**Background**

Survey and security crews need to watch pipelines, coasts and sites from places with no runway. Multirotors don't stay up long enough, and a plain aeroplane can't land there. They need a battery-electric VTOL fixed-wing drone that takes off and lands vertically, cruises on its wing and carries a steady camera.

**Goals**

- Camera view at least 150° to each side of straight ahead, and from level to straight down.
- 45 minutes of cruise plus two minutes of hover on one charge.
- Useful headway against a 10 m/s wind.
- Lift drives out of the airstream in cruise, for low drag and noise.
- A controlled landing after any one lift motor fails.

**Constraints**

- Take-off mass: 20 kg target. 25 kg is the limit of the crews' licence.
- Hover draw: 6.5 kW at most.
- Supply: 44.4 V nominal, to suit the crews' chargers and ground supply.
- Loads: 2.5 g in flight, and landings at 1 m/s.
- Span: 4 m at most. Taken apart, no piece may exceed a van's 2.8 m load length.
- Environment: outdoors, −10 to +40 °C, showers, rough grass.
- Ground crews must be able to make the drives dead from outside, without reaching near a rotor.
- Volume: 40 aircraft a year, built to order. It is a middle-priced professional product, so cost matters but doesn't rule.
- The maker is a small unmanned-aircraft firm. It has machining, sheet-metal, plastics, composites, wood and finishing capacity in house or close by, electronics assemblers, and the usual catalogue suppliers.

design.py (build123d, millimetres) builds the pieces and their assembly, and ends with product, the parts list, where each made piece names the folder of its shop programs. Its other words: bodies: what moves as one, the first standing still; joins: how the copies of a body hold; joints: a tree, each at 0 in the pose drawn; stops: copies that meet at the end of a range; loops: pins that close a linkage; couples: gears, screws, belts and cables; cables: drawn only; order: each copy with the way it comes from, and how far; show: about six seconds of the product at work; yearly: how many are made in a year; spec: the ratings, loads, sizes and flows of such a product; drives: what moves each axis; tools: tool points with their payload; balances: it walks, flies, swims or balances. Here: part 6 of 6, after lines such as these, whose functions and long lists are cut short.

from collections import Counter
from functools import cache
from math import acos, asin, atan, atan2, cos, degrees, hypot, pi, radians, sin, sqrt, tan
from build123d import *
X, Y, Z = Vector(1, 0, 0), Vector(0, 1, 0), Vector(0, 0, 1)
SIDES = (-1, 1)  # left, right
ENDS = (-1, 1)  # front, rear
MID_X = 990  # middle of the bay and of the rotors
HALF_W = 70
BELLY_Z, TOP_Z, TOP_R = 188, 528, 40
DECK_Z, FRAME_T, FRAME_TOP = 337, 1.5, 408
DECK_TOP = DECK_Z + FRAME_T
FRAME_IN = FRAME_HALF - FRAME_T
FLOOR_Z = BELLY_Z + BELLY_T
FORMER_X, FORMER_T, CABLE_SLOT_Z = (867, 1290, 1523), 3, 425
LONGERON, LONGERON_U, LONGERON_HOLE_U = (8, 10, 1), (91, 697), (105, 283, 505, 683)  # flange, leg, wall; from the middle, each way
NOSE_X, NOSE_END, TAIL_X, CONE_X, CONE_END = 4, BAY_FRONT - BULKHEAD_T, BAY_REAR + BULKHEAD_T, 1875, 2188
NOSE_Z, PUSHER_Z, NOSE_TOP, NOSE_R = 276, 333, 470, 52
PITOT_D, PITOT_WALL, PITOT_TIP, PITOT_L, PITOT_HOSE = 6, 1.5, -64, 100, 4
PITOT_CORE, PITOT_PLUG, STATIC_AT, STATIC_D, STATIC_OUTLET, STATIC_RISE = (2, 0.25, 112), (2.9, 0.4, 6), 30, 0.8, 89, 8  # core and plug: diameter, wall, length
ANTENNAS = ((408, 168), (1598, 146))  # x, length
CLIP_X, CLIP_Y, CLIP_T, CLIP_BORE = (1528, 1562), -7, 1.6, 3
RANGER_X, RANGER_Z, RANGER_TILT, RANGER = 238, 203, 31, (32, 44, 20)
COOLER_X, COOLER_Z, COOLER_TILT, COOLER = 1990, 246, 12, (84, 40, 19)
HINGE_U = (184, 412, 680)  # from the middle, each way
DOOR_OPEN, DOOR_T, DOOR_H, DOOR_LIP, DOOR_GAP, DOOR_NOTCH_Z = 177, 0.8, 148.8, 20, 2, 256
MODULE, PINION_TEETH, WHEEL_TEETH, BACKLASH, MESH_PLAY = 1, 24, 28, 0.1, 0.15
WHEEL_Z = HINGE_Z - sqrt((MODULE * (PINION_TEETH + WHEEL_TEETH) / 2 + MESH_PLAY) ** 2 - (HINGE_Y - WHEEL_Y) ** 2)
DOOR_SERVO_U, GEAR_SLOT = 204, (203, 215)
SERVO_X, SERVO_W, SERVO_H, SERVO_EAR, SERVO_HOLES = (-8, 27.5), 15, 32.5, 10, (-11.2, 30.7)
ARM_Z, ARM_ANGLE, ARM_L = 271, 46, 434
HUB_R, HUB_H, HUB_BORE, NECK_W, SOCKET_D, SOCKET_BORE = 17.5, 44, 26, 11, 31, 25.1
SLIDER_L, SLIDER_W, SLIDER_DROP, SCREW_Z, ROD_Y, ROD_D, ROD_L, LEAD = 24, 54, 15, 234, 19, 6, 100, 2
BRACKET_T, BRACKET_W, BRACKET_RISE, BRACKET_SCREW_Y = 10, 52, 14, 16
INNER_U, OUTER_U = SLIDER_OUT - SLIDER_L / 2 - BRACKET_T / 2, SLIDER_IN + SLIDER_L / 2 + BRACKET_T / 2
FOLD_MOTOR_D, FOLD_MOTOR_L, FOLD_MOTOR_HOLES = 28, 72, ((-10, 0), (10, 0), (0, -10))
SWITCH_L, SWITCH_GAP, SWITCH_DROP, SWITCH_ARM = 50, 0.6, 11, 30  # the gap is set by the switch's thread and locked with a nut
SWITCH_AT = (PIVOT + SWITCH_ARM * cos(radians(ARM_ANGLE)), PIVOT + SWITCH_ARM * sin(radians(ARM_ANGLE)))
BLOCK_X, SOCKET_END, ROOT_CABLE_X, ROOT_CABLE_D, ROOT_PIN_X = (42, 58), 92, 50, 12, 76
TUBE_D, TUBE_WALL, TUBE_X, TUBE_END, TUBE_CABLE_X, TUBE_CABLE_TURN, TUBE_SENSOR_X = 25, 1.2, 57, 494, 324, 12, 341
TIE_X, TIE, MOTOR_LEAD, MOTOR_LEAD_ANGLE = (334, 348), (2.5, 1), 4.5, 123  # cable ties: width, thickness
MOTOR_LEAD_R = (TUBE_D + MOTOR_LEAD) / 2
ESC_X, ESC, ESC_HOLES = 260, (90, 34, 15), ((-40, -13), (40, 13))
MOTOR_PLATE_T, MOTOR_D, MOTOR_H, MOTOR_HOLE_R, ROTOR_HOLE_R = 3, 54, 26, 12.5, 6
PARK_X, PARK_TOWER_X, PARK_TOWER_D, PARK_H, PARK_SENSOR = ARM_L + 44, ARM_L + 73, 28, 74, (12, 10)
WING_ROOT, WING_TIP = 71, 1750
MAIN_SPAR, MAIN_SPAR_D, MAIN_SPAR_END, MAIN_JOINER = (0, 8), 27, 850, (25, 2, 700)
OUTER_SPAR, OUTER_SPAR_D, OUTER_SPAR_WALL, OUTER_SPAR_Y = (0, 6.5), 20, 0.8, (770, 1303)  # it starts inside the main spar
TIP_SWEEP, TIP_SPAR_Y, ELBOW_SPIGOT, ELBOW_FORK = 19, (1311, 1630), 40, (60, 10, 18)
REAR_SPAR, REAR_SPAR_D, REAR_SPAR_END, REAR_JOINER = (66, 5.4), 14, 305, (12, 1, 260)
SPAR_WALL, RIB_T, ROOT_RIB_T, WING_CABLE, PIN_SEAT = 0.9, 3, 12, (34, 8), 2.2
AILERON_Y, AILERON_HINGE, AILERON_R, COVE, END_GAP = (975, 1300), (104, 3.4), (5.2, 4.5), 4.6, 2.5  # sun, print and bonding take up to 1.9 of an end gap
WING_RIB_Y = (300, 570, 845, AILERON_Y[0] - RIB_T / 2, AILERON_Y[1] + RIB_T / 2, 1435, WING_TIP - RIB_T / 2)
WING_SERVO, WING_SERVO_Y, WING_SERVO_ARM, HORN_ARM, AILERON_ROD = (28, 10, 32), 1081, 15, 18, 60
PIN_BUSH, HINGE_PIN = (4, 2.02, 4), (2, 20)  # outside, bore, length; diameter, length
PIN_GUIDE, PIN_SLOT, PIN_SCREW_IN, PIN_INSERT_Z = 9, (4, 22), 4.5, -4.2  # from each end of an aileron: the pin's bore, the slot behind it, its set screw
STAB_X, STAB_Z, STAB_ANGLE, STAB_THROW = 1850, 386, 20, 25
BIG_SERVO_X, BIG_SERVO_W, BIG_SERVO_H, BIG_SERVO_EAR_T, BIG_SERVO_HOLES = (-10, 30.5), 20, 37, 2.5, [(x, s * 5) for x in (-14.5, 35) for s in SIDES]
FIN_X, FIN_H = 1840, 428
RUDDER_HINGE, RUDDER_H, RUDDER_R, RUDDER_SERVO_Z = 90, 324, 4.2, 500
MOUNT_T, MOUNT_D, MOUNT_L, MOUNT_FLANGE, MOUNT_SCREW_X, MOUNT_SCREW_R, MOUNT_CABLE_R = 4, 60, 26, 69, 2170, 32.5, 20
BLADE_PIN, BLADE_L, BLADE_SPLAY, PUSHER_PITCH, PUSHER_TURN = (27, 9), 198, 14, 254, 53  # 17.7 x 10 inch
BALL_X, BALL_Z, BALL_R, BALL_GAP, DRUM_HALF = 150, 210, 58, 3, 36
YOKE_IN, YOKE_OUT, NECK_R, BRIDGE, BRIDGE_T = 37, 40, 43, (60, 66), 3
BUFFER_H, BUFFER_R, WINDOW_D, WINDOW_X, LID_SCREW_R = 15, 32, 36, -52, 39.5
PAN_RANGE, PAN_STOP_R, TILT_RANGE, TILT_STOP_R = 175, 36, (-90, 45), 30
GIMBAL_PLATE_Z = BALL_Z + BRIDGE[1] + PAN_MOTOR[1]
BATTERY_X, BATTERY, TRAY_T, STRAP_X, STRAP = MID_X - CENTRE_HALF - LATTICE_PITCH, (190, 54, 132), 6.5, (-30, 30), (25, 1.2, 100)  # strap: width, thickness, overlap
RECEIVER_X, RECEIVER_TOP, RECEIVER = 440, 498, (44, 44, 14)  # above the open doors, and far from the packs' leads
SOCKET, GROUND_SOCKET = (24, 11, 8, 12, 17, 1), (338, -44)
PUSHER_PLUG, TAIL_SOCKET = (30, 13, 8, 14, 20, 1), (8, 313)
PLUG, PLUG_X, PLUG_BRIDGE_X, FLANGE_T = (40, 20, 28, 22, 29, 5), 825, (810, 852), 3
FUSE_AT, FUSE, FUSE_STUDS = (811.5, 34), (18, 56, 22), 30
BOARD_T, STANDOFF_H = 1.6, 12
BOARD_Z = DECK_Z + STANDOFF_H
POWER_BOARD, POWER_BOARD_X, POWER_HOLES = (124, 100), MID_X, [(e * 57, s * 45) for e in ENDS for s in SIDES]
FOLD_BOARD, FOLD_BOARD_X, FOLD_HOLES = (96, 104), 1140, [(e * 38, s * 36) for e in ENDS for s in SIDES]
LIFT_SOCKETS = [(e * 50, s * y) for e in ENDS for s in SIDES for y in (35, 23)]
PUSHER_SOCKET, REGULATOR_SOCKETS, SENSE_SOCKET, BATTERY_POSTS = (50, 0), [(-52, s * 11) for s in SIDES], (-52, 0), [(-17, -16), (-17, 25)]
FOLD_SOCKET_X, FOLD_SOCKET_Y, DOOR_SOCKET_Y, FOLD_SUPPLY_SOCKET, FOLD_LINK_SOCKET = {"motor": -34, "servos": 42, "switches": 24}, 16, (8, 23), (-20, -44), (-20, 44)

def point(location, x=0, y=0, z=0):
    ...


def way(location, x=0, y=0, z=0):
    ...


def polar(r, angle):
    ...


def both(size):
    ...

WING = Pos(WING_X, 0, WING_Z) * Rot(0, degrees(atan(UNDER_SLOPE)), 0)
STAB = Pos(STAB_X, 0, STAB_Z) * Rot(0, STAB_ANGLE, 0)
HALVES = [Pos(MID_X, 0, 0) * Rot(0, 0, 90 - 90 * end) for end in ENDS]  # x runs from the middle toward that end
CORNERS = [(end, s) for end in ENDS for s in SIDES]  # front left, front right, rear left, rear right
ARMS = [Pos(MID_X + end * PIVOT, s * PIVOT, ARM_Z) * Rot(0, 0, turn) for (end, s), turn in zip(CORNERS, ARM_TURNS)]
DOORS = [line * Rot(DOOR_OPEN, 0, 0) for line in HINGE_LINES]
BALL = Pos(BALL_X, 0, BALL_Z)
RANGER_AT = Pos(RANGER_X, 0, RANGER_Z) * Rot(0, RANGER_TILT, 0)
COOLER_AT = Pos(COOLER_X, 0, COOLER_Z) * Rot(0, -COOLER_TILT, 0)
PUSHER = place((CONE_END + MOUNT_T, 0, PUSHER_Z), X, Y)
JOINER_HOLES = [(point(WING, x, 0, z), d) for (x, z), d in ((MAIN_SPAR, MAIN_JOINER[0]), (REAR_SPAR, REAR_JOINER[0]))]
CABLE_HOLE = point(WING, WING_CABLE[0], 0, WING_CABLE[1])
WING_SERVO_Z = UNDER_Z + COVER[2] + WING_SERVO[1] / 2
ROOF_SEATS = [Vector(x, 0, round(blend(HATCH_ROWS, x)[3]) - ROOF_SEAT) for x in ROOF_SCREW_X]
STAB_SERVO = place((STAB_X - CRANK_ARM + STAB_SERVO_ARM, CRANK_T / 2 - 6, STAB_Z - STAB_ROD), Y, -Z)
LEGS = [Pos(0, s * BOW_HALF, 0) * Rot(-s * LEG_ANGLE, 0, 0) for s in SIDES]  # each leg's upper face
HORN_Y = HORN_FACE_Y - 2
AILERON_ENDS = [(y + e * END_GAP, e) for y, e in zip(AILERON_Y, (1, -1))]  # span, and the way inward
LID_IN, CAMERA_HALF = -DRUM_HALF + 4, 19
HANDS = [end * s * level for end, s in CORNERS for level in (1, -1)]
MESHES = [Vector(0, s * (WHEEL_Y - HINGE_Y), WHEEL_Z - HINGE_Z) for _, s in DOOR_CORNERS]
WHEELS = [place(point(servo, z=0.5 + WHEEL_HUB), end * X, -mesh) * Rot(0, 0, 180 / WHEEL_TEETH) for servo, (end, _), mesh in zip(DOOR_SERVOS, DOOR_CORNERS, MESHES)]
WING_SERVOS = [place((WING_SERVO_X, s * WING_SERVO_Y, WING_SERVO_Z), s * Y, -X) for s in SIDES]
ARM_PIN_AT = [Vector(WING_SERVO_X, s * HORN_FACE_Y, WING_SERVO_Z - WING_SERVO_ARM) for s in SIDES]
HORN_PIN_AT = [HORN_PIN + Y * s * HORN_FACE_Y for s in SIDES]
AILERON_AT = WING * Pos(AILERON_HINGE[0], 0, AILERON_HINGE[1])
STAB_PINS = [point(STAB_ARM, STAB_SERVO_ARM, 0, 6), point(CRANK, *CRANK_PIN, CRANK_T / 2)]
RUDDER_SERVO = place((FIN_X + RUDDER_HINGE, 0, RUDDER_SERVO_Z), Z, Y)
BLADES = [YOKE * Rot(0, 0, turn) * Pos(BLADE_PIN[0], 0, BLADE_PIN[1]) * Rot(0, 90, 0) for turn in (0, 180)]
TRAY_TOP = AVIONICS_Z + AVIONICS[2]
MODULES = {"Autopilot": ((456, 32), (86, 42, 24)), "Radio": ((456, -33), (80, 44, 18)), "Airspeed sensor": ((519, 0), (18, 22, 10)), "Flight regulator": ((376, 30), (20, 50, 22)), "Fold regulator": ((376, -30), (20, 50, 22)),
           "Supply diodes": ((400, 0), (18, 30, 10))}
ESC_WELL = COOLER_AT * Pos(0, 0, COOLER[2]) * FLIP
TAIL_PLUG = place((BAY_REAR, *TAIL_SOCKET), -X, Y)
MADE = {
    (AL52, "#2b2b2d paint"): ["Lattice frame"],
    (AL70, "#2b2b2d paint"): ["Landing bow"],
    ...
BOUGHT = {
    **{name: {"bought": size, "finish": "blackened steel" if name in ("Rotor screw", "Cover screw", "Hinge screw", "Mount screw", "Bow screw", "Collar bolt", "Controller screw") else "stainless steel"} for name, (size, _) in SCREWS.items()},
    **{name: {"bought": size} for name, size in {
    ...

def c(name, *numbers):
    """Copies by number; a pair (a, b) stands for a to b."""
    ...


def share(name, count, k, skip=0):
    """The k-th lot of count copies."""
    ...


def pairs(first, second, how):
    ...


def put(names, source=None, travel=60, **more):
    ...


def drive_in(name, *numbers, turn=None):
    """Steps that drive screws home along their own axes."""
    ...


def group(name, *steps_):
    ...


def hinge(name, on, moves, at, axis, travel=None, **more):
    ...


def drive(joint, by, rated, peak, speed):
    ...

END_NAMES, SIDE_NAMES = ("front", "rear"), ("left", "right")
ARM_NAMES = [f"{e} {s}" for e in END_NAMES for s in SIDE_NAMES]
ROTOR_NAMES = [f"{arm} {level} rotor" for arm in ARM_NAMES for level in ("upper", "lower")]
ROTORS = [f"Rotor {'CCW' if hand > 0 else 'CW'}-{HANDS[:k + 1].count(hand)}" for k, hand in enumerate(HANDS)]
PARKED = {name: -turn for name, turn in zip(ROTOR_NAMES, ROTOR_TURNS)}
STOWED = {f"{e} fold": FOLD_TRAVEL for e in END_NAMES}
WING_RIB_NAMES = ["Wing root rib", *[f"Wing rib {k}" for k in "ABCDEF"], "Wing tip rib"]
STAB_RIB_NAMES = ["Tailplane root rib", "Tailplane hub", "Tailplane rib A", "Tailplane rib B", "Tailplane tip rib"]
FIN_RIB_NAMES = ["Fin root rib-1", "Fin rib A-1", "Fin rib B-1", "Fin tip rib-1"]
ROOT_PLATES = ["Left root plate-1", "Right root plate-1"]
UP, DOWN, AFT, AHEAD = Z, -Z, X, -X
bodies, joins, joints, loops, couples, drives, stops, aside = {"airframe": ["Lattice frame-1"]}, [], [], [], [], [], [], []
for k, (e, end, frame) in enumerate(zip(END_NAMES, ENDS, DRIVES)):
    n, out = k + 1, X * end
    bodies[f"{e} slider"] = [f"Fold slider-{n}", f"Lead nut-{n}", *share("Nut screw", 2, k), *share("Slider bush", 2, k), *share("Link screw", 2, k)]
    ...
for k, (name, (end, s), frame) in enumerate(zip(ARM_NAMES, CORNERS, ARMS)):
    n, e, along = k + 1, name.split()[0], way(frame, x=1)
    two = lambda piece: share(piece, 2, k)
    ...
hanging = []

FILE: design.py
for k, (side, s) in enumerate(zip(SIDE_NAMES, SIDES)):
    n, out, Side = k + 1, Y * s, side.title()
    lugs, fixed, tubes, pinions = share("Door lug", 6, k), share("Frame lug", 6, k), share("Hinge tube", 2, k), share("Door pinion", 2, k)
    keepers, catches = share("Door keeper", 4, k), share("Door catch", 2, k)
    bodies[f"{side} door"] = [f"Door-{n}", f"Door pad-{n}", *share("Door seal", 2, k), *lugs, *tubes, *pinions, *share("Lug rivet", 12, k), *keepers]
    joints.append(hinge(f"{side} door", "airframe", f"{side} door", DOORS[k].position, X * s, (-DOOR_OPEN, 0), after={**PARKED, **STOWED}))
    drives.append(drive(f"{side} door", [f"Servo-{2 * k + 1}", f"Servo spline-{2 * k + 1}"], 1.6, 3.2, 120))  # two servos drive a door: one is named, with the torque of both
    stops += [{"joint": f"{side} door", "at": -DOOR_OPEN, "between": [keepers[0], "Nose bulkhead-1"]}, {"joint": f"{side} door", "at": 0, "between": [keepers[2], catches[0]]}]
    joins += pairs([f"Side panel-{n}"], catches, "glue") + pairs(catches, share("Door magnet", 2, k, 4), "glue")
    joins += pairs([f"Door-{n}"], [f"Door pad-{n}", *share("Door seal", 2, k), *keepers], "glue") + pairs(lugs[::3], pinions, "press") + pairs(tubes, [pinions[0], *lugs[1:3], pinions[1], *lugs[4:]], "glue")
    for j, e in zip((2 * k + 1, 2 * k + 2), END_NAMES):
        wheel = f"{side} {e} door wheel"
        bodies[wheel] = [f"Door wheel-{j}", f"Servo spline-{j}", f"Wheel screw-{j}"]
        joints.append(hinge(wheel, "airframe", wheel, WHEELS[j - 1].position, X * s))
        couples.append({"follows": wheel, "drive": f"{side} door", "ratio": -PINION_TEETH / WHEEL_TEETH, "between": [f"Door wheel-{j}", f"Door pinion-{j}"]})
    face = way(DOORS[k], y=1)
    aside.append(group(f"{side} door", put(f"Door-{n}"), put([f"Door pad-{n}", *share("Door seal", 2, k), *keepers[:2]], -face, 25), put(keepers[2:], face, 5)))
    hanging += [put(catches, out, 10), put(share("Door magnet", 2, k, 4), -face, 6)]
    for j, (e, end) in enumerate(zip(END_NAMES, ENDS)):
        aside.append(group(f"{side} {e} hinges", put(lugs[3 * j]), put(pinions[j], X * end, 25), put(fixed[3 * j], -X * end, 15), put(tubes[j], X * end, 15),
                           *[put(row[3 * j + i], X * end, HINGE_U[-1] - HINGE_U[i] + 25) for i in (1, 2) for row in (fixed, lugs)]))
        hanging.append(put(f"@{side} {e} hinges", -MESHES[2 * k].normalized(), 30))
    hanging += [*drive_in("Hinge screw", (12 * k + 1, 12 * k + 12)), put(f"@{side} door", out, 40), put(share("Lug rivet", 12, k), -face, 10)]

    aileron, upper, lower, cover = f"{Side} aileron-1", f"{Side} upper skin-1", f"{Side} lower skin-1", f"{Side} servo cover-1"
    ribs = [f"{name}-{n}" for name in WING_RIB_NAMES]
    webs, beads, tape = [f"Wing web {letter}-{n}" for letter in "ABCDEFG"], [f"Spar bead {letter}-{n}" for letter in "ABCDE"], f"{Side} wing tape-1"
    bushes, pins, pin_inserts, pin_screws = (share(name, 2, k) for name in ("Surface bush", "Surface pin", "Pin insert", "Pin screw"))
    between_skins = [*ribs, *webs, f"Aileron web-{n}", f"Tip spar-{n}", tape]
    bodies[f"{side} aileron"] = [aileron, *pins, *pin_inserts, *pin_screws, f"Aileron horn-{n}", f"Horn insert-{n}", f"Rod screw-{2 * k + 2}"]
    bodies[f"{side} aileron arm"] = [f"Aileron servo arm-{n}", f"Rod screw-{2 * k + 1}"]
    bodies[f"{side} aileron rod"] = [f"Aileron rod-{n}"]
    joints += [hinge(f"{side} aileron", "airframe", f"{side} aileron", point(AILERON_AT, y=s * HORN_Y), Y, (-20, 20)), hinge(f"{side} aileron arm", "airframe", f"{side} aileron arm", WING_SERVOS[k].position, Y),
               hinge(f"{side} aileron rod", f"{side} aileron", f"{side} aileron rod", HORN_PIN_AT[k], Y)]
    loops.append({"between": [f"{side} aileron rod", f"{side} aileron arm"], "at": list(ARM_PIN_AT[k]), "axis": list(Y)})
    drives.append(drive(f"{side} aileron", [f"Aileron servo-{n}", f"Aileron servo arm-{n}"], 0.5, 1.2, 330))
    joins += (pairs([lower], [upper, *between_skins, f"Servo frame-{n}", f"Wing doubler-{n}"], "glue") + pairs([upper], between_skins, "glue") + pairs([f"Main spar-{n}"], [*ribs[:4], f"Spar sleeve-{n}"], "glue")
              + pairs([f"Outer spar-{n}"], [*ribs[4:6], f"Spar sleeve-{n}", f"Spar elbow-{n}"], "glue") + [[f"Tip spar-{n}", f"Spar elbow-{n}", "glue"]]
              + pairs([f"Rear spar-{n}"], ribs[:2], "glue") + pairs(bushes, ribs[4:6], "glue") + pairs([aileron], pin_inserts, "press") + [[f"Aileron web-{n}", f"Aileron stay-{n}", "glue"]]
              + pairs([upper], beads, "glue") + pairs([f"Main spar-{n}"], beads[:3], "glue") + pairs([f"Outer spar-{n}"], beads[3:], "glue")
              + [[cover, f"Aileron servo-{n}", "glue"], [aileron, f"Aileron horn-{n}", "glue"], [f"Aileron horn-{n}", f"Horn insert-{n}", "press"]])
    normal = way(WING, z=1)
    aside += [group(f"{side} aileron", put(aileron), put(f"Aileron horn-{n}", -normal, 15), put(f"Horn insert-{n}", out, 8), put(pin_inserts, -normal, 6)),
              group(f"{side} wing frame", put(f"Main spar-{n}"), *[put(ribs[j], -out, WING_RIB_Y[j - 1] - WING_ROOT + 10) for j in (3, 2, 1)], put(ribs[0], -out, 20), put(f"Rear spar-{n}", -out, REAR_SPAR_END),
                    put(f"Spar sleeve-{n}", out, 90), put(f"Outer spar-{n}", out, 90), *[put(ribs[j], out, OUTER_SPAR_Y[1] - WING_RIB_Y[j - 1] + 10) for j in (4, 5)], put(f"Spar elbow-{n}", out, ELBOW_SPIGOT + 5),
                    put([f"Tip spar-{n}", f"Aileron web-{n}", *webs], normal, 30), put(bushes[0], out, 8), put(bushes[1], -out, 8), put(f"Aileron stay-{n}", way(WING, x=1), 10)),
              group(f"{side} aileron servo", put(cover), put([f"Aileron servo-{n}", f"Aileron servo arm-{n}"], UP, 30)),
              group(f"{side} wing", put(lower), put(tape, normal, 20), put(f"Servo frame-{n}", UP, 20), put(f"@{side} wing frame", normal, 50), put(ribs[6:], normal, 25), put(beads, normal, 10), put(upper, normal, 40),
                    put(f"Wing doubler-{n}", -normal, 10), put(f"@{side} aileron", way(WING, x=1), 70),
                    *[put(pin, path=[list(out * e * (PIN_BUSH[2] + END_GAP + PIN_GUIDE + 0.5)), list(normal * -12)]) for pin, (_, e) in zip(pins, AILERON_ENDS)], put(pin_screws, -normal, 6),
                    put(f"@{side} aileron servo", DOWN, 30), drive_in("Cover screw", (4 * k + 1, 4 * k + 4)), put(f"Aileron rod-{n}", out, 10), put(share("Rod screw", 2, k), out, 10),
                    [put(["Main joiner-1", "Rear joiner-1", "Wing tie-1"], -out, MAIN_JOINER[2] / 2), *drive_in("Wing screw", 1)] if s < 0 else [])]

    ribs, skins = [f"{name}-{n}" for name in STAB_RIB_NAMES], [f"Tailplane skin {kind}-{n}" for kind in "AB"[::-s]]
    bodies.setdefault("tailplane", ["Tailplane joiner-1", "Tailplane crank-1", "Crank screw-1", "Rod screw-6"]).extend([*ribs, *skins, f"Tailplane tape-{n}", f"Tailplane doubler-{n}", f"Tailplane bolt-{n}"])
    joins += pairs(skins[:1], [skins[1], *ribs, f"Tailplane tape-{n}", f"Tailplane doubler-{n}"], "glue") + pairs(skins[1:], [*ribs, f"Tailplane tape-{n}"], "glue") + [[*ribs[:2], "glue"]]
    normal = way(STAB, z=1)
    aside.append(group(f"{side} tailplane", put(skins[0]), put(f"Tailplane tape-{n}", normal, 20), put([ribs[0], *ribs[2:]], normal, 30), put(ribs[1], normal, 30), put(skins[1], normal, 30), put(f"Tailplane doubler-{n}", -normal, 10)))

bodies |= {
    "tailplane arm": ["Tailplane servo arm-1", "Rod screw-5"], "tailplane rod": ["Tailplane rod-1"], "rudder": ["Rudder-1", "Rudder coupling-1", "Coupling screw-1", "Surface bush-5", "Servo spline-5"],
    "pusher": ["Pusher motor bell-1", "Propeller yoke-1", "Spinner-1", "Spinner screw-1", *c("Yoke screw", 1, 2)], "right blade": ["Propeller blade-1"], "left blade": ["Propeller blade-2"],
    "camera yoke": ["Camera yoke-1", "Pan motor bell-1", "Tilt motor stator-1", "Tilt pin-1", "Tilt bearing inner ring-1", *c("Yoke cheek", 1, 2), *c("Gimbal screw", (1, 4)),
                    *c("Turret insert", (1, 6)), *c("Turret screw", (1, 6)), "Tilt stop screw-1"],
    "camera": ["Camera shell-1", "Camera lid-1", "Camera-1", "Camera window-1", "Tilt motor bell-1", "Tilt bearing outer ring-1", *c("Lid screw", (1, 3)), *c("Camera screw", 1, 2), *c("Gimbal screw", 5, 6)]}
BLADE_NAMES, BLADE_FOLD = ("right blade", "left blade"), BLADE_SPLAY - 90
joints += [hinge("tailplane", "airframe", "tailplane", STAB.position, Y, (-STAB_ANGLE - STAB_THROW, STAB_THROW - STAB_ANGLE)), hinge("tailplane arm", "airframe", "tailplane arm", STAB_SERVO.position, Y),
           hinge("tailplane rod", "tailplane", "tailplane rod", STAB_PINS[1], Y), hinge("rudder", "airframe", "rudder", RUDDER_SERVO.position, Z, (-25, 25)), hinge("pusher", "airframe", "pusher", PUSHER.position, X),
           *[hinge(name, "pusher", name, blade.position, way(blade, y=1), (BLADE_FOLD, 0), holds_by="load") for name, blade in zip(BLADE_NAMES, BLADES)],
           hinge("camera pan", "airframe", "camera yoke", BALL.position, Z, (-PAN_RANGE, PAN_RANGE)), hinge("camera tilt", "camera yoke", "camera", BALL.position, Y, TILT_RANGE)]
loops.append({"between": ["tailplane rod", "tailplane arm"], "at": list(STAB_PINS[0]), "axis": list(Y)})
stops += [{"joint": name, "at": at, "between": [f"Propeller blade-{k + 1}", "Propeller yoke-1"]} for k, name in enumerate(BLADE_NAMES) for at in (BLADE_FOLD, 0)]
stops += [{"joint": "camera pan", "at": s * PAN_RANGE, "between": ["Camera yoke-1", "Pan stop stud-1"]} for s in SIDES]
stops += [{"joint": "camera tilt", "at": at, "between": ["Camera shell-1", "Tilt stop screw-1"]} for at in TILT_RANGE]
drives += [drive("tailplane", ["Tailplane servo-1", "Tailplane servo arm-1"], 2.5, 3, 200), drive("rudder", ["Servo-5", "Servo spline-5"], 1, 2, 400), drive("pusher", ["Pusher motor stator-1", "Pusher motor bell-1"], 1.4, 2.2, 7500 * 6),
           drive("camera pan", ["Pan motor stator-1", "Pan motor bell-1"], 0.12, 0.2, 100), drive("camera tilt", ["Tilt motor stator-1", "Tilt motor bell-1"], 0.05, 0.09, 100)]
joins += (pairs(["Avionics hatch-1"], c("Hatch insert", 1, 2, 8, 9, 15), "press") + pairs(c("Cover lug", (1, 10)), c("Hatch insert", (3, 7), (10, 14)), "press") + [["Plug bridge-1", "Hatch insert-16", "press"]]
          + pairs(["Nose-1", "Tail body-1"], c("Bulkhead insert", (1, 8)), "press") + pairs(["Nose-1"], c("Buffer insert", (1, 4)), "press") + pairs(["Camera yoke-1"], c("Turret insert", (1, 6)), "press")
          + pairs(["Tail body-1"], c("Tail insert", (1, 12)), "press"))
joins += pairs(["Avionics tray-1"], [f"{name}-1" for name in MODULES], "glue") + [["Avionics hatch-1", "Satellite receiver-1", "glue"]]  # double-sided foam tape, which peels off for a change
joins += pairs(["Nose bulkhead-1", "Avionics hatch-1", "Cover sill-1", "Arming plug-1"], ["Front roof seal-1", "Middle roof seal-1", "Rear roof seal-1", "Plug gasket-1"], "glue")
FIN_CORE = [*FIN_RIB_NAMES, "Upper fin spar-1", "Fin web-1"]
joins += (pairs(["Nose-1"], ["Pitot tube-1", "Rangefinder-1"], "glue") + [[piece, plug, "glue"] for piece in ("Pitot tube-1", "Pitot core-1") for plug in c("Pitot plug", 1, 2)]
          + pairs(["Lattice frame-1"], [*c("Longeron", (1, 4)), *c("Former", (1, 3)), *c("Cable guide", (1, 4)), "Main fuse-1"], "glue") + pairs(["Plug bridge-1"], c("Longeron", 1, 2), "glue")
          + pairs(["Top cover-1"], [*c("Cover lug", (1, 10)), "Cover sill-1"], "glue") + pairs(["Keel plate-1"], c("Keel beam", 1, 2), "glue") + pairs(["Nose bulkhead-1", "Tail bulkhead-1"], c("Door magnet", (1, 4)), "glue")
          + pairs(["Lattice frame-1"], c("Standoff", (1, 8)) + c("Clinch nut", (1, 26)), "press") + pairs(c("Landing bow", 1, 2), c("Foot", (1, 4)), "glue") + pairs(["Tail body-1"], c("Tailplane bush", 1, 2), "glue")
          + pairs(["Left fin skin-1"], ["Right fin skin-1", *FIN_CORE, "Fin tape-1"], "glue") + pairs(["Right fin skin-1"], [*FIN_CORE, "Fin tape-1"], "glue")
          + pairs(["Fin spar-1"], FIN_RIB_NAMES[:2], "glue") + pairs(["Battery tray-1"], c("Battery pad", 1, 2), "glue") + pairs(["Battery tray-1"], c("Battery strap", 1, 2), "tie")
          + pairs([*ROOT_PLATES, "Gimbal plate-1"], [*c("Wing grommet", 1, 2), "Gimbal grommet-1"], "glue") + pairs(["Lattice frame-1"], c("Deck grommet", (1, 4)), "glue")
          + [["Main joiner-1", "Main spar-1", "glue"], ["Rear joiner-1", "Rear spar-1", "glue"], ["Surface pin-5", "Fin rib B-1", "glue"], ["Rudder-1", "Rudder coupling-1", "glue"], ["Rudder-1", "Surface bush-5", "glue"],
             ["Camera window-1", "Camera shell-1", "glue"], ["Tilt bearing outer ring-1", "Camera lid-1", "glue"], ["Pan stop stud-1", "Gimbal plate-1", "press"]])

aside += [
    group("frame", put("Lattice frame-1"), put(c("Standoff", (1, 8)) + c("Clinch nut", 25, 26), DOWN, 15), put(c("Clinch nut", (1, 12)), Y, 5), put(c("Clinch nut", (13, 24)), -Y, 5),
          put("Main fuse-1", UP, 80), put(c("Deck grommet", (1, 4)), UP, 80), put(c("Former", (1, 3)), UP, 80), put(c("Longeron", 1, 2), AHEAD, LONGERON_U[1]), put(c("Longeron", 3, 4), AFT, LONGERON_U[1]),
          put(c("Cable guide", 1, 2), Y, 12), put(c("Cable guide", 3, 4), -Y, 12), put(c("Rubber buffer", (5, 8)), UP, 15), drive_in("Buffer screw", (5, 8)),
          put("Battery tray-1", UP, 80), drive_in("Tray screw"), put(c("Battery pad", 1, 2), UP, 20), put("Panel socket-1", UP, 80), drive_in("Socket screw"),
          put(["@front door drive"], DOWN, 40), put(["@rear door drive"], DOWN, 40), drive_in("Beam screw"), put("Plug bridge-1", UP, 30), put(["Hatch insert-16", "Arming plug-1"], UP, 35), drive_in("Plug screw", 1, 2),
          put("Plug gasket-1", UP, 25)),
    group("nose bulkhead", put("Nose bulkhead-1"), put("Door magnet-1", -Y, 8), put("Door magnet-2", Y, 8), put("Front roof seal-1", UP, 70)),
    group("tail bulkhead", put("Tail bulkhead-1"), put("Door magnet-3", -Y, 8), put("Door magnet-4", Y, 8), put("Pusher socket-1", AHEAD, 15), drive_in("Plug screw", 3, 4)),
    *[group(f"{e} bow", put(f"Landing bow-{k + 1}"), *[put(f"Foot-{2 * k + j + 1}", way(leg, y=s), 20) for j, (s, leg) in enumerate(zip(SIDES, LEGS))]) for k, e in enumerate(END_NAMES)],
    group("belly", put("Belly-1"), put(["Command antenna-1", "Video antenna-1"], DOWN, 12), put(c("Antenna nut", 1, 2), UP, 12), put(c("Belly post", (1, 4)), UP, 20), drive_in("Post screw", (5, 8)),
          put(c("Cable clip", 1, 2), UP, 10), drive_in("Clip screw"), put(c("Lock nut", 21, 22), UP, 10)),
    group("avionics", put("Avionics tray-1"), put([f"{name}-1" for name in MODULES], UP, 20)),
    group("avionics hatch", put("Avionics hatch-1"), put(c("Hatch insert", 1, 2), -Y, 8), put(c("Hatch insert", 8, 9), Y, 8), put("Hatch insert-15", UP, 8), put("Satellite receiver-1", DOWN, 110),
          put("Middle roof seal-1", UP, 110)),
    group("top cover", put("Top cover-1"), put(c("Cover lug", (1, 10)), DOWN, 20), put(c("Hatch insert", (3, 7)), -Y, 8), put(c("Hatch insert", (10, 14)), Y, 8),
          put("Cover sill-1", AHEAD, 10), put("Rear roof seal-1", AHEAD, 10)),
    group("top plate", put("Top plate-1"), put(c("End switch", (5, 8)), UP, 60), put(c("Switch nut", (5, 8)), DOWN, 50)),
    group("rudder", put("Rudder-1"), put("Rudder coupling-1", DOWN, 12), put("Surface bush-5", UP, 8)),
    group("pitot", put("Pitot core-1"), put("Pitot plug-2", AFT, 25), put("Pitot tube-1", AHEAD, PITOT_L + 5), put("Pitot plug-1", AHEAD, 10)),
    group("camera yoke", put("Camera yoke-1"), put(c("Turret insert", 1, 2, 5, 6), -Y, 6), put(c("Turret insert", 3, 4), Y, 6)),
    group("camera lid", put("Camera lid-1"), put(["Tilt bearing outer ring-1", "Tilt bearing inner ring-1"], -Y, 10), put("Camera-1", Y, 20), drive_in("Camera screw")),
    group("camera", put("Camera shell-1"), put("Camera window-1", AHEAD, 15), put(["Tilt motor stator-1", "Tilt motor bell-1"], Y, 20), drive_in("Gimbal screw", 5, 6), put("@camera lid", -Y, 70), drive_in("Lid screw")),
    group("pan motor", put("Gimbal plate-1"), put(["Gimbal grommet-1", "Pan stop stud-1"], UP, 20), put(["Pan motor stator-1", "Pan motor bell-1"], DOWN, 20), drive_in("Pan motor screw")),
    group("nose", put("Nose-1"), put(c("Bulkhead insert", (1, 4)), AFT, 10), put(c("Buffer insert", (1, 4)), DOWN, 100), put("@pitot", AHEAD, 50), put("Rangefinder-1", way(RANGER_AT, z=-1), 40),
          put(c("Rubber buffer", (1, 4)), DOWN, 100), put("@pan motor", DOWN, 100), drive_in("Buffer screw", (1, 4)), put("@camera yoke", DOWN, 100), drive_in("Gimbal screw", 1, 2), put("@camera", DOWN, 120),
          drive_in("Gimbal screw", 3, 4), drive_in("Tilt stop screw"), put("Tilt pin-1", -Y, 15), drive_in("Turret screw", 5, 6),
          *[put(f"Yoke cheek-{k + 1}", path=[list(Y * s * 3.2), list(DOWN * 90)]) for k, s in enumerate(SIDES)], drive_in("Turret screw", (1, 4))),
    group("pusher", put("Pusher mount-1"), put(["Pusher motor stator-1", "Pusher motor bell-1"], AFT, 20), drive_in("Pusher screw"), put(["Propeller yoke-1", *c("Propeller blade", 1, 2)], AFT, 20), drive_in("Yoke screw"),
          put("Spinner-1", AFT, 200), drive_in("Spinner screw")),
    group("tail cone", put("Tail cone-1"), put(["Servo-5", "Servo spline-5"], AHEAD, 80), drive_in("Servo screw", 9, 10), put("Pusher controller-1", way(ESC_WELL, z=1), 40), drive_in("Controller screw", 17, 18),
          put("@pusher", AFT, 40), drive_in("Mount screw"), put("@rudder", UP, 40), put("Coupling screw-1", AHEAD, 60)),
    group("fin", put("Right fin skin-1"), put("Fin tape-1", -Y, 20), put(FIN_RIB_NAMES, -Y, 30), put(FIN_CORE[-2:], -Y, 30), put("Fin spar-1", DOWN, 200), put("Surface pin-5", UP, 20), put("Left fin skin-1", -Y, 30)),
    group("tail", put("Tail body-1"), put(c("Bulkhead insert", (5, 8)), AHEAD, 10), put("Tailplane bush-1", -Y, 12), put("Tailplane bush-2", Y, 12), put(c("Tail insert", 1, 2), DOWN, 8), put(c("Tail insert", 3, 4), UP, 8),
          put(c("Tail insert", (5, 12)), Y, 90), put("Tailplane crank-1", AHEAD, 180), put("Tailplane joiner-1", Y, 500), drive_in("Crank screw")),
]
final = [
    put("Keel plate-1"), put(c("Keel beam", 1, 2), UP, 10), drive_in("Keel beam bolt"), put(c("Lock nut", (17, 20)), UP, 10),
    put("@front fold drive", UP, 60), put("@rear fold drive", UP, 60), drive_in("Bracket screw"), put(c("Pivot pillar", (1, 4)), UP, 60), drive_in("Keel screw"), put(c("Lower sleeve", (1, 4)), UP, 150),
    *[put(f"@{name} arm", UP, 100) for name in ARM_NAMES], put(c("Link screw", (1, 4)), UP, 20), put(c("Upper sleeve", (1, 4)), UP, 45), put("@top plate", UP, 60),
    put("@frame", UP, 60), drive_in("Pillar screw"), put("@nose bulkhead", AHEAD, 25), put("@tail bulkhead", AFT, 25), put("@belly", DOWN, 160), drive_in("Post screw", (1, 4)), drive_in("Shell screw", (9, 12)),
    put("@front bow", DOWN, 20), put("@rear bow", DOWN, 20), drive_in("Bow screw"), put(["Power board-1", "Fold controller-1"], UP, 80), drive_in("Board screw"), put(ROOT_PLATES, UP, 90), drive_in("Root tab screw"),
    put("Side panel-1", -Y, 10), put("Side panel-2", Y, 10), drive_in("Shell screw", (1, 8)), drive_in("Root plate screw"), put("Wing grommet-1", Y, 10), put("Wing grommet-2", -Y, 10),
    put("@nose", AHEAD, 20), put("@tail", AFT, 20), put(c("Bulkhead screw", 3, 4), AFT, 30), drive_in("Bulkhead screw", 7, 8),
    *[put(f"Bulkhead screw-{n}", path=[list(X * -end * 14), list(Y * s * 40)]) for n, (end, s) in zip((1, 2, 5, 6), CORNERS)], put("@avionics", UP, 80), put(c("Tray nut", (1, 4)), UP, 12), put("@top cover", UP, 140),
    put("@avionics hatch", UP, 80), drive_in("Hatch screw"), hanging, put("@left wing", -Y, 450), put("@right wing", Y, 300), drive_in("Wing screw", 2),
    put("Battery-1", UP, 200), put("Battery-2", UP, 200), put(c("Battery strap", 1, 2), in_place="wound"), put("Battery hatch-1", UP, 150), drive_in("Roof screw"),
    put("@tail cone", AFT, 30), drive_in("Cone screw"), put("@fin", UP, 340), put("Fin screw-1", Y, 90),
    put(["Tailplane servo-1", "Tailplane servo arm-1"], Y, 115), drive_in("Tail servo screw"), put("Tailplane rod-1", path=[list(Y * 20), list(DOWN * 60), list(Y * 55)]), put(c("Rod screw", 5, 6), Y, 75),
    put("Tail hatch-1", Y, 10), drive_in("Tail hatch screw"), put("@left tailplane", -Y, 350), put("@right tailplane", Y, 350), drive_in("Tailplane bolt"),
    *[[put(ROTORS[level::2], out, 12), put([f"Rotor cap-{j + 1}" for j in range(level, 8, 2)], out, 8)] for level, out in enumerate((UP, DOWN))], drive_in("Rotor screw"),
]

# Supply
#   44.4 V: the two packs in series through the arming plug in the fuselage's back, which cuts every drive, and the 200 A fuse; 146 A in hover, 275 A for seconds.
#     The fuse is the weakest link: the plug bears 250 A for ever, the power board's press-fit posts 350 A, the 25 mm2 silicone leads 230 A.
#   Flight regulator, behind a 7 A fuse on the power board: 12 V 8 A for radio and turret, 7.4 V 13 A for the four flight servos, 5 V 3 A for the autopilot.
#     Its input is the output of two ideal diodes, one from that fuse and one from the ground socket in the deck. Neither source can feed the other:
#     with the arming plug out the drives stay dead on ground power, and with it in the socket's pins are dead.
#   Fold regulator, behind its own 7 A fuse: 12 V 8 A for the fold motors, 7.4 V 13 A for the door servos, 5 V 3 A as the autopilot's second supply.
# Drives and sensors
#   Lift motors and their encoders: each its own controller on the arm, 18 A in hover, 29 A peak from the packs, 40 A in the windings at 1.6 N m;
#     a 30 A fuse, XT60 and CAN on the power board, 1.5 mm2 in PTFE through the arm's tube, bullet plugs at the controller.
#   Park sensors: the position input of that rotor's controller, through the tube.
#   Pusher motor: its controller in the tail cone, 40 A peak; a 40 A fuse, XT60 and CAN on the power board, 2.5 mm2 in PTFE and a twisted pair; all four cores pass the 2+2 plug in the tail bulkhead.
#   Fold motors and their encoders: the fold controller's bridges, 12 V, 2.5 A peak. End switches: its inputs, 12 V.
#   Door servos: each its own fused 7.4 V socket on the fold controller, 3 A peak, with a line that reports its angle.
#   The fold controller moves the arms only when both doors stand open, and its interlock line lets the autopilot start the lift motors only when doors and arms are out; the radio carries the remote motor stop.
#   Aileron, tailplane and rudder servos: the autopilot's 7.4 V outputs, 11 A with all four stalled. The tailplane's servo is set to 1.5 N m at most, to spare its rod's screws. Satellite receiver with the compass, airspeed sensor, rangefinder, radio, current sense: its ports, 5 V.
#   Pan and tilt motors with their drivers, and the camera: 12 V and data from the radio, through the hollow shafts.
cables = []


def cable(d, *corners, finish="black rubber"):
    """Straight runs between corners, with round bends; a body's name among them holds from there on."""
    body, spots = "airframe", []
    for corner in corners:
        if isinstance(corner, str):
            body = corner
        else:
            spots.append((body, Vector(corner)))
    runs = [(b - a).normalized() for (_, a), (_, b) in zip(spots, spots[1:])]
    through = [(*spots[0], runs[0])]
    for (body, at), before, after in zip(spots[1:], runs, runs[1:]):
        back = BEND * d * tan(radians(before.get_angle(after)) / 2)
        through += [(body, at - before * back, before), (body, at + after * back, after)] if back > 0.3 else [(body, at, after)]
    through.append((*spots[-1], runs[-1]))
    cables.append({"d": d, "finish": finish, "through": [[body, [round(v, 2) for v in at], [round(v, 4) for v in along]] for body, at, along in through]})


BEND = 3.2  # in diameters
LANE_Y, LANE_Z, LANE_PITCH, LANE_RISE, UNDER_DECK_Z, RISER_X, OVER_BOARD_Z = FRAME_IN - 3.2, 360.5, 3.4, 20, 309, 1078, 392
BOARD_TOP, CLIPPED_Z, ESC_END = BOARD_Z + BOARD_T, FLOOR_Z + (CLIP_BORE + CLIP_T) / 2, ESC_X + ESC[0] / 2 - 9


def socket(board_x, at, z=OVER_BOARD_Z):
    """Comes down on a board's socket."""
    return [(board_x + at[0], at[1], z), (board_x + at[0], at[1], BOARD_TOP)]


def port(name, x, y, z):
    """Rises from the top of a module on the avionics tray."""
    (x0, y0), (_, _, height) = MODULES[name]
    return [(x0 + x, y0 + y, TRAY_TOP + height), (x0 + x, y0 + y, z)]


def past_batteries(x, s, z):
    """Through the guides beside the packs, and in through the first former."""
    return [(x, s * LANE_Y, z), (818, s * LANE_Y, z), (842, s * 52, z + 6), (860, s * 52, z + LANE_RISE)]


def from_autopilot(k):
    """The k-th cable of the signal harness, from below."""
    (x0, y0), (_, width, _) = MODULES["Autopilot"]
    x, z = x0 + 12 * k - 30, LANE_Z + k * LANE_PITCH
    return [(x, y0 + width / 2, z), *past_batteries(x, 1, z)]


def to_tail(y):
    return [(1150, 2 * y, CABLE_SLOT_Z), (1230, y, CABLE_SLOT_Z), (1540, y, CABLE_SLOT_Z)]


def lane_z(k):
    return LANE_Z + k * LANE_PITCH + LANE_RISE


MAIN_LEAD, MAIN_Z, LINK_LEAD_Z, PACK_REAR = 9, 407, 452, BATTERY_X + BATTERY[0] / 2
fuse_in, fuse_out = ([(FUSE_AT[0], FUSE_AT[1] + dy, z) for z in (DECK_TOP + FUSE[2], MAIN_Z)] for dy in both(FUSE_STUDS))
cable(MAIN_LEAD, (PACK_REAR, BATTERY_POSTS[0][1], MAIN_Z), *socket(POWER_BOARD_X, BATTERY_POSTS[0], MAIN_Z))
cable(MAIN_LEAD, *fuse_in, (PACK_REAR, *fuse_in[1][1:]), finish="red rubber")
cable(MAIN_LEAD, *fuse_out, *socket(POWER_BOARD_X, BATTERY_POSTS[1], MAIN_Z), finish="red rubber")
for s, colour, inlet, at, z in zip(SIDES, ("red rubber", "black rubber"), (("Fold regulator", 5, -21), ("Supply diodes", 6, 4)), REGULATOR_SOCKETS, (382, 383)):
    cable(MAIN_LEAD, (PACK_REAR, s * 10, LINK_LEAD_Z), (PLUG_X, s * 10, LINK_LEAD_Z), (PLUG_X, s * 10, ROOF_SEATS[1].Z - PLUG[2]), finish=colour)
    cable(4, *port(*inlet, 393), *past_batteries(440, s, z), (878, s * 50, z + LANE_RISE), (884, s * 11, 392), *socket(POWER_BOARD_X, at), finish="red rubber")
cable(4.5, *port("Fold regulator", -4, -15, 399), *past_batteries(450, -1, 388), (1090, -52, 388 + LANE_RISE), *socket(FOLD_BOARD_X, FOLD_SUPPLY_SOCKET, 388 + LANE_RISE))
cable(3, (*GROUND_SOCKET, DECK_TOP + SOCKET[3]), (*GROUND_SOCKET, 410), *port("Supply diodes", -3, -3, 410)[::-1], finish="red rubber")
cable(4, *port("Supply diodes", -5, 12, 395), *port("Flight regulator", -6, -2, 395)[::-1], finish="red rubber")
cable(3.5, *port("Flight regulator", 5, 6, 402), *port("Autopilot", -37, 4, 402)[::-1])
cable(2.5, *port("Fold regulator", 5, 12, 402), *port("Autopilot", -37, -14, 402)[::-1])
cable(3, *port("Flight regulator", 5, -16, 394), *port("Radio", -34, -5, 394)[::-1])
cable(2.5, *port("Autopilot", -20, -15, 396), *port("Radio", -20, 16, 396)[::-1])
cable(2.5, *port("Autopilot", 10, 8, 425), (RECEIVER_X - 14, 16, 450), (RECEIVER_X - 14, 16, RECEIVER_TOP - RECEIVER[2]))
cable(2.5, *port("Autopilot", 37, -15, 396), *port("Airspeed sensor", -5, 8, 396)[::-1])
cable(3, *from_autopilot(5), (874, 52, lane_z(5) + 4), (905, 30, 432), *socket(POWER_BOARD_X, SENSE_SOCKET, 432))
cable(3, *from_autopilot(0), (1095, 52, lane_z(0)), *socket(FOLD_BOARD_X, FOLD_LINK_SOCKET, lane_z(0)))
cable(2.8, *port("Radio", -8, 8, 408), (440, 0, 408), (440, 0, 330), (ANTENNAS[0][0], 0, 290), (ANTENNAS[0][0], 0, BELLY_Z + 9))
cable(2.8, (480, -55, 365), *past_batteries(480, -1, 365), (890, -57, 385), (1110, -57, 385), (1135, -52, CABLE_SLOT_Z + 10), (1180, -18, CABLE_SLOT_Z + 10), (1230, -18, CABLE_SLOT_Z), (1400, -18, CABLE_SLOT_Z), (1490, 0, CABLE_SLOT_Z),
      (1490, CLIP_Y, CLIPPED_Z), (1622, CLIP_Y, CLIPPED_Z), (1622, 0, 214), (ANTENNAS[1][0], 0, 214), (ANTENNAS[1][0], 0, BELLY_Z + 9))
cable(PITOT_HOSE, (PITOT_TIP + PITOT_CORE[2], 0, NOSE_Z), (66, 0, NOSE_Z), (104, 0, 356), (200, 8, 396), (330, -2, 416), *port("Airspeed sensor", 3, -5, 416)[::-1], finish="clear")

cable(PITOT_HOSE, (PITOT_TIP + STATIC_OUTLET + 2, 0, NOSE_Z + STATIC_RISE), (60, 0, NOSE_Z + STATIC_RISE), (98, 6, 356), (200, 14, 396), (330, 4, 416), *port("Airspeed sensor", 3, 3, 416)[::-1], finish="clear")
cable(2.5, point(RANGER_AT, z=RANGER[2]), point(RANGER_AT, z=RANGER[2] + 18), (255, 20, 402), *port("Autopilot", -28, -4, 408)[::-1])
cable(2.4, *port("Radio", -32, 20, 384), (340, 0, 384), (BALL_X + 5.3, 0, 355), (BALL_X + 5.3, 0, GIMBAL_PLATE_Z))
for x, end_y in ((-1.3, CAMERA_HALF), (1.3, YOKE_IN)):
    around = [(BALL_X + x, y, BALL_Z + z) for y, z in ((0, 60), (18, 60), (YOKE_IN + 0.7, 47), (YOKE_IN + 0.7, 34), (48, 22), (48, 0), (end_y, 0))]
    cable(2.4, *port("Radio", -24, 8 + 1.5 * x, 384), (340, -25 + 1.5 * x, 384), (BALL_X + x, 0, 366 - 2 * x), "camera yoke", *around)

for s, y, k in zip(SIDES, (24, 40), (4, 3)):
    in_wing = [point(WING, WING_CABLE[0], s * span, WING_CABLE[1]) for span in (HALF_W, AILERON_Y[0] + 15)]
    cable(3, *from_autopilot(k), (900 + 10 * s, 52, lane_z(k)), (950, y + 8, 422), (CABLE_HOLE.X, y, 422), (CABLE_HOLE.X, y, CABLE_HOLE.Z), *in_wing,
          *[(CABLE_HOLE.X, s * (WING_SERVO_Y - WING_SERVO[2] - gap), WING_SERVO_Z + 2) for gap in (20, 0)])
cable(3, *from_autopilot(1), (1100, 52, lane_z(1)), *to_tail(22), (1720, 22, CABLE_SLOT_Z), *[point(STAB_SERVO, 12, y, -BIG_SERVO_H - z) for y, z in ((55, 14), (0, 14), (0, 0))])
cable(3, *from_autopilot(2), (1090, 52, lane_z(2)), *to_tail(16), (1740, 16, CABLE_SLOT_Z), (CONE_X - 20, 28, CABLE_SLOT_Z), (FIN_X + RUDDER_HINGE, 20, CABLE_SLOT_Z), (FIN_X + RUDDER_HINGE, 20, RUDDER_SERVO_Z - SERVO_H))
cable(6, *socket(POWER_BOARD_X, PUSHER_SOCKET, 412)[::-1], (1230, -30, CABLE_SLOT_Z), (1580, -30, CABLE_SLOT_Z), (1668, TAIL_SOCKET[0], CABLE_SLOT_Z - 10), (1668, *TAIL_SOCKET), point(TAIL_PLUG, z=PUSHER_PLUG[3]), finish="red rubber")
cable(6, point(TAIL_PLUG, z=-PUSHER_PLUG[2]), (1745, *TAIL_SOCKET), (1810, -32, 335), (CONE_X + 15, -32, 335), point(COOLER_AT, -12, 0, COOLER[2] + 62), point(COOLER_AT, -12, 0, COOLER[2]), finish="red rubber")
cable(6, point(COOLER_AT, 12, 0, COOLER[2]), point(COOLER_AT, 12, 0, COOLER[2] + 48), point(PUSHER, 0, -MOUNT_CABLE_R, -70), point(PUSHER, 0, -MOUNT_CABLE_R, 0))

for k, (name, (end, s), frame) in enumerate(zip(ARM_NAMES, CORNERS, ARMS)):
    for j, level in enumerate((1, -1)):
        at, arm = LIFT_SOCKETS[2 * k + j], f"{name} arm"
        side, window_at = 2.5 * level, (MID_X + end * (92 - 5 * level * end * s), s * (38 + 5 * level))
        on_arm = lambda x, y, z: point(frame, x, y, z)
        cable(4.8, *socket(POWER_BOARD_X, at)[::-1], (*window_at, OVER_BOARD_Z), (*window_at, DECK_Z - 9), arm, on_arm(ROOT_CABLE_X - 1, side, 27), on_arm(ROOT_CABLE_X - 1, side, -5.2), on_arm(120, side, -5.2),
              on_arm(TUBE_CABLE_X - 24, side, -6.5 * level), on_arm(TUBE_CABLE_X, side, -6.5 * level), on_arm(TUBE_CABLE_X, side, 26 * level), on_arm(ESC_END, side, 26 * level), finish="red rubber")
        tied_y, tied_z = polar(MOTOR_LEAD_R * level, MOTOR_LEAD_ANGLE)
        cable(MOTOR_LEAD, arm, on_arm(ESC_END, tied_y, 22 * level), on_arm(ESC_END + 8, tied_y, 22 * level), on_arm(TIE_X[0] - 7, tied_y, tied_z), on_arm(TIE_X[1] + 5, tied_y, tied_z), on_arm(TIE_X[1] + 17, tied_y, 21.5 * level),
              on_arm(ARM_L - MOTOR_D / 2 + 2, -3 * level, 21 * level))
        cable(2.2, arm, on_arm(PARK_TOWER_X, 0, (PARK_H / 2 - PARK_SENSOR[1]) * level), on_arm(PARK_TOWER_X, 0, 3 * level), on_arm(TUBE_SENSOR_X, 0, 3 * level), on_arm(TUBE_SENSOR_X, 0, 22 * level),
              on_arm(TIE_X[0] - 3, 9 * level, 22 * level), on_arm(ESC_END, 9 * level, 22 * level))


def to_fold_controller(end, kind, y, z=UNDER_DECK_Z, socket_y=None):
    """Up through the deck behind the pivots: the front drive's cables on the left, the rear drive's on the right."""
    top = OVER_BOARD_Z - 12 * (kind == "motor")
    return [(RISER_X, end * y, z), (RISER_X, end * y, top), *socket(FOLD_BOARD_X, (FOLD_SOCKET_X[kind], end * (socket_y or y)), top)]


for end, half in zip(ENDS, HALVES):
    at = lambda u, y, z: point(half, u, y, z)
    motor_end, switch_z = OUTER_U + BRACKET_T / 2 + FOLD_MOTOR_L, SCREW_Z - SWITCH_DROP
    inner_end, outer_end = INNER_U + BRACKET_T / 2 - SWITCH_GAP - SWITCH_L, OUTER_U - BRACKET_T / 2 + SWITCH_GAP + SWITCH_L
    cable(4, at(motor_end, 0, SCREW_Z), at(motor_end + 16, 0, SCREW_Z), at(motor_end + 16, 0, UNDER_DECK_Z), at(150, 10, UNDER_DECK_Z), *to_fold_controller(end, "motor", 10))
    cable(2.5, at(outer_end, ROD_Y, switch_z), at(outer_end + 14, ROD_Y, switch_z), at(outer_end + 14, ROD_Y, 246), at(outer_end + 14, 10, 262), at(outer_end + 14, 10, UNDER_DECK_Z - 7), at(150, 20.5, UNDER_DECK_Z - 7),
          *to_fold_controller(end, "switches", 20.5, UNDER_DECK_Z - 7))
    cable(2.5, at(inner_end, ROD_Y, switch_z), at(inner_end - 10, ROD_Y, switch_z), at(inner_end - 10, ROD_Y + 4, UNDER_DECK_Z - 10), *to_fold_controller(end, "switches", 23.2, UNDER_DECK_Z - 10))
    for s, y, z, socket_y in zip(SIDES, (14.5, 17.5), (UNDER_DECK_Z + 8, UNDER_DECK_Z + 12), DOOR_SOCKET_Y):
        cable(2.5, at(DOOR_SERVO_U - SERVO_H, s * 30, WHEEL_Z - 5), at(155, s * 30, WHEEL_Z - 5), at(118, y, z), *to_fold_controller(end, "servos", y, z, socket_y))
for end, s in CORNERS:
    x, y, z = MID_X + end * SWITCH_AT[0], s * SWITCH_AT[1], 356 - 4 * end
    down = socket(FOLD_BOARD_X, (FOLD_SOCKET_X["switches"], s * (13 + 2 * end)), OVER_BOARD_Z + 8 - 2 * end)
    cable(2.5, (x, y, ARM_Z + SOCKET_D / 2 + SWITCH_GAP + SWITCH_L), (x, y, z), (down[0][0] + 3 * end, y, z), (down[0][0] + 3 * end, y, down[0][2]), *down)

spin = lambda turns: {name: PARKED[name] + hand * 360 * turns for name, hand in zip(ROTOR_NAMES, HANDS)}
controls = lambda a: {"left aileron": a, "right aileron": -a, "rudder": a, "tailplane": a - STAB_ANGLE}
product = {
    "name": "VTOL fixed-wing drone with stowing lift arms",
    "yearly": 40,
    "pieces": {**{name: {"folder": name.lower().replace(" ", "_"), "material": material, "finish": finish} for (material, finish), names in MADE.items() for name in names}, **BOUGHT},
    "bodies": bodies,
    "joins": joins,
    "joints": joints,
    "stops": stops,
    "loops": loops,
    "couples": couples,
    "drives": drives,
    "cables": cables,
    "order": [*aside, *group("aircraft", *final)["steps"]],
    "balances": True,
    "tools": [{"on": "Camera window-1", "at": [BALL_X + WINDOW_X, 0, BALL_Z], "payload_kg": 0}],  # the turret itself is the payload; it carries nothing more
    "show": [{"move": {**spin(3), "pusher": -180, "camera tilt": -70, "camera pan": 50}, "seconds": 1.5, "steady": True},
             {"move": {**spin(5), "pusher": -720, "tailplane": -STAB_ANGLE}, "seconds": 1, "steady": True},
             {"move": {**STOWED, "pusher": -1440, "camera pan": -50}, "seconds": 1.5, "steady": True},
             {"move": {"left door": -DOOR_OPEN, "right door": -DOOR_OPEN, "pusher": -2160, "camera tilt": -20}, "seconds": 1, "steady": True},
             {"move": {**controls(20), "pusher": -2520, "camera pan": 0}, "seconds": 0.5, "steady": True},
             {"move": {**controls(-20), "pusher": -3060}, "seconds": 0.75, "steady": True}],
    "spec": {"grams": 20000, "size": [None, 2 * WING_TIP, TOP_Z + FIN_H], "volts": 44.4, "watts": 6500, "use": "aircraft, outdoor",
             # An arm at full thrust; a wing at 2.5 g, and its outer half alone; a foot in a landing at 1 m/s
             "loads": [{"on": "Arm tube-1", "newtons": 135, "way": list(UP), "at": list(point(ARMS[0], ARM_L))},
                       {"on": "Main spar-1", "newtons": 280, "way": list(UP), "at": list(JOINER_HOLES[0][0] - Y * 750)},
                       {"on": "Outer spar-1", "newtons": 117, "way": list(UP), "at": list(point(WING, OUTER_SPAR[0], -1220, OUTER_SPAR[1]))},
                       {"on": "Foot-1", "newtons": 420, "way": list(UP)}]},
}
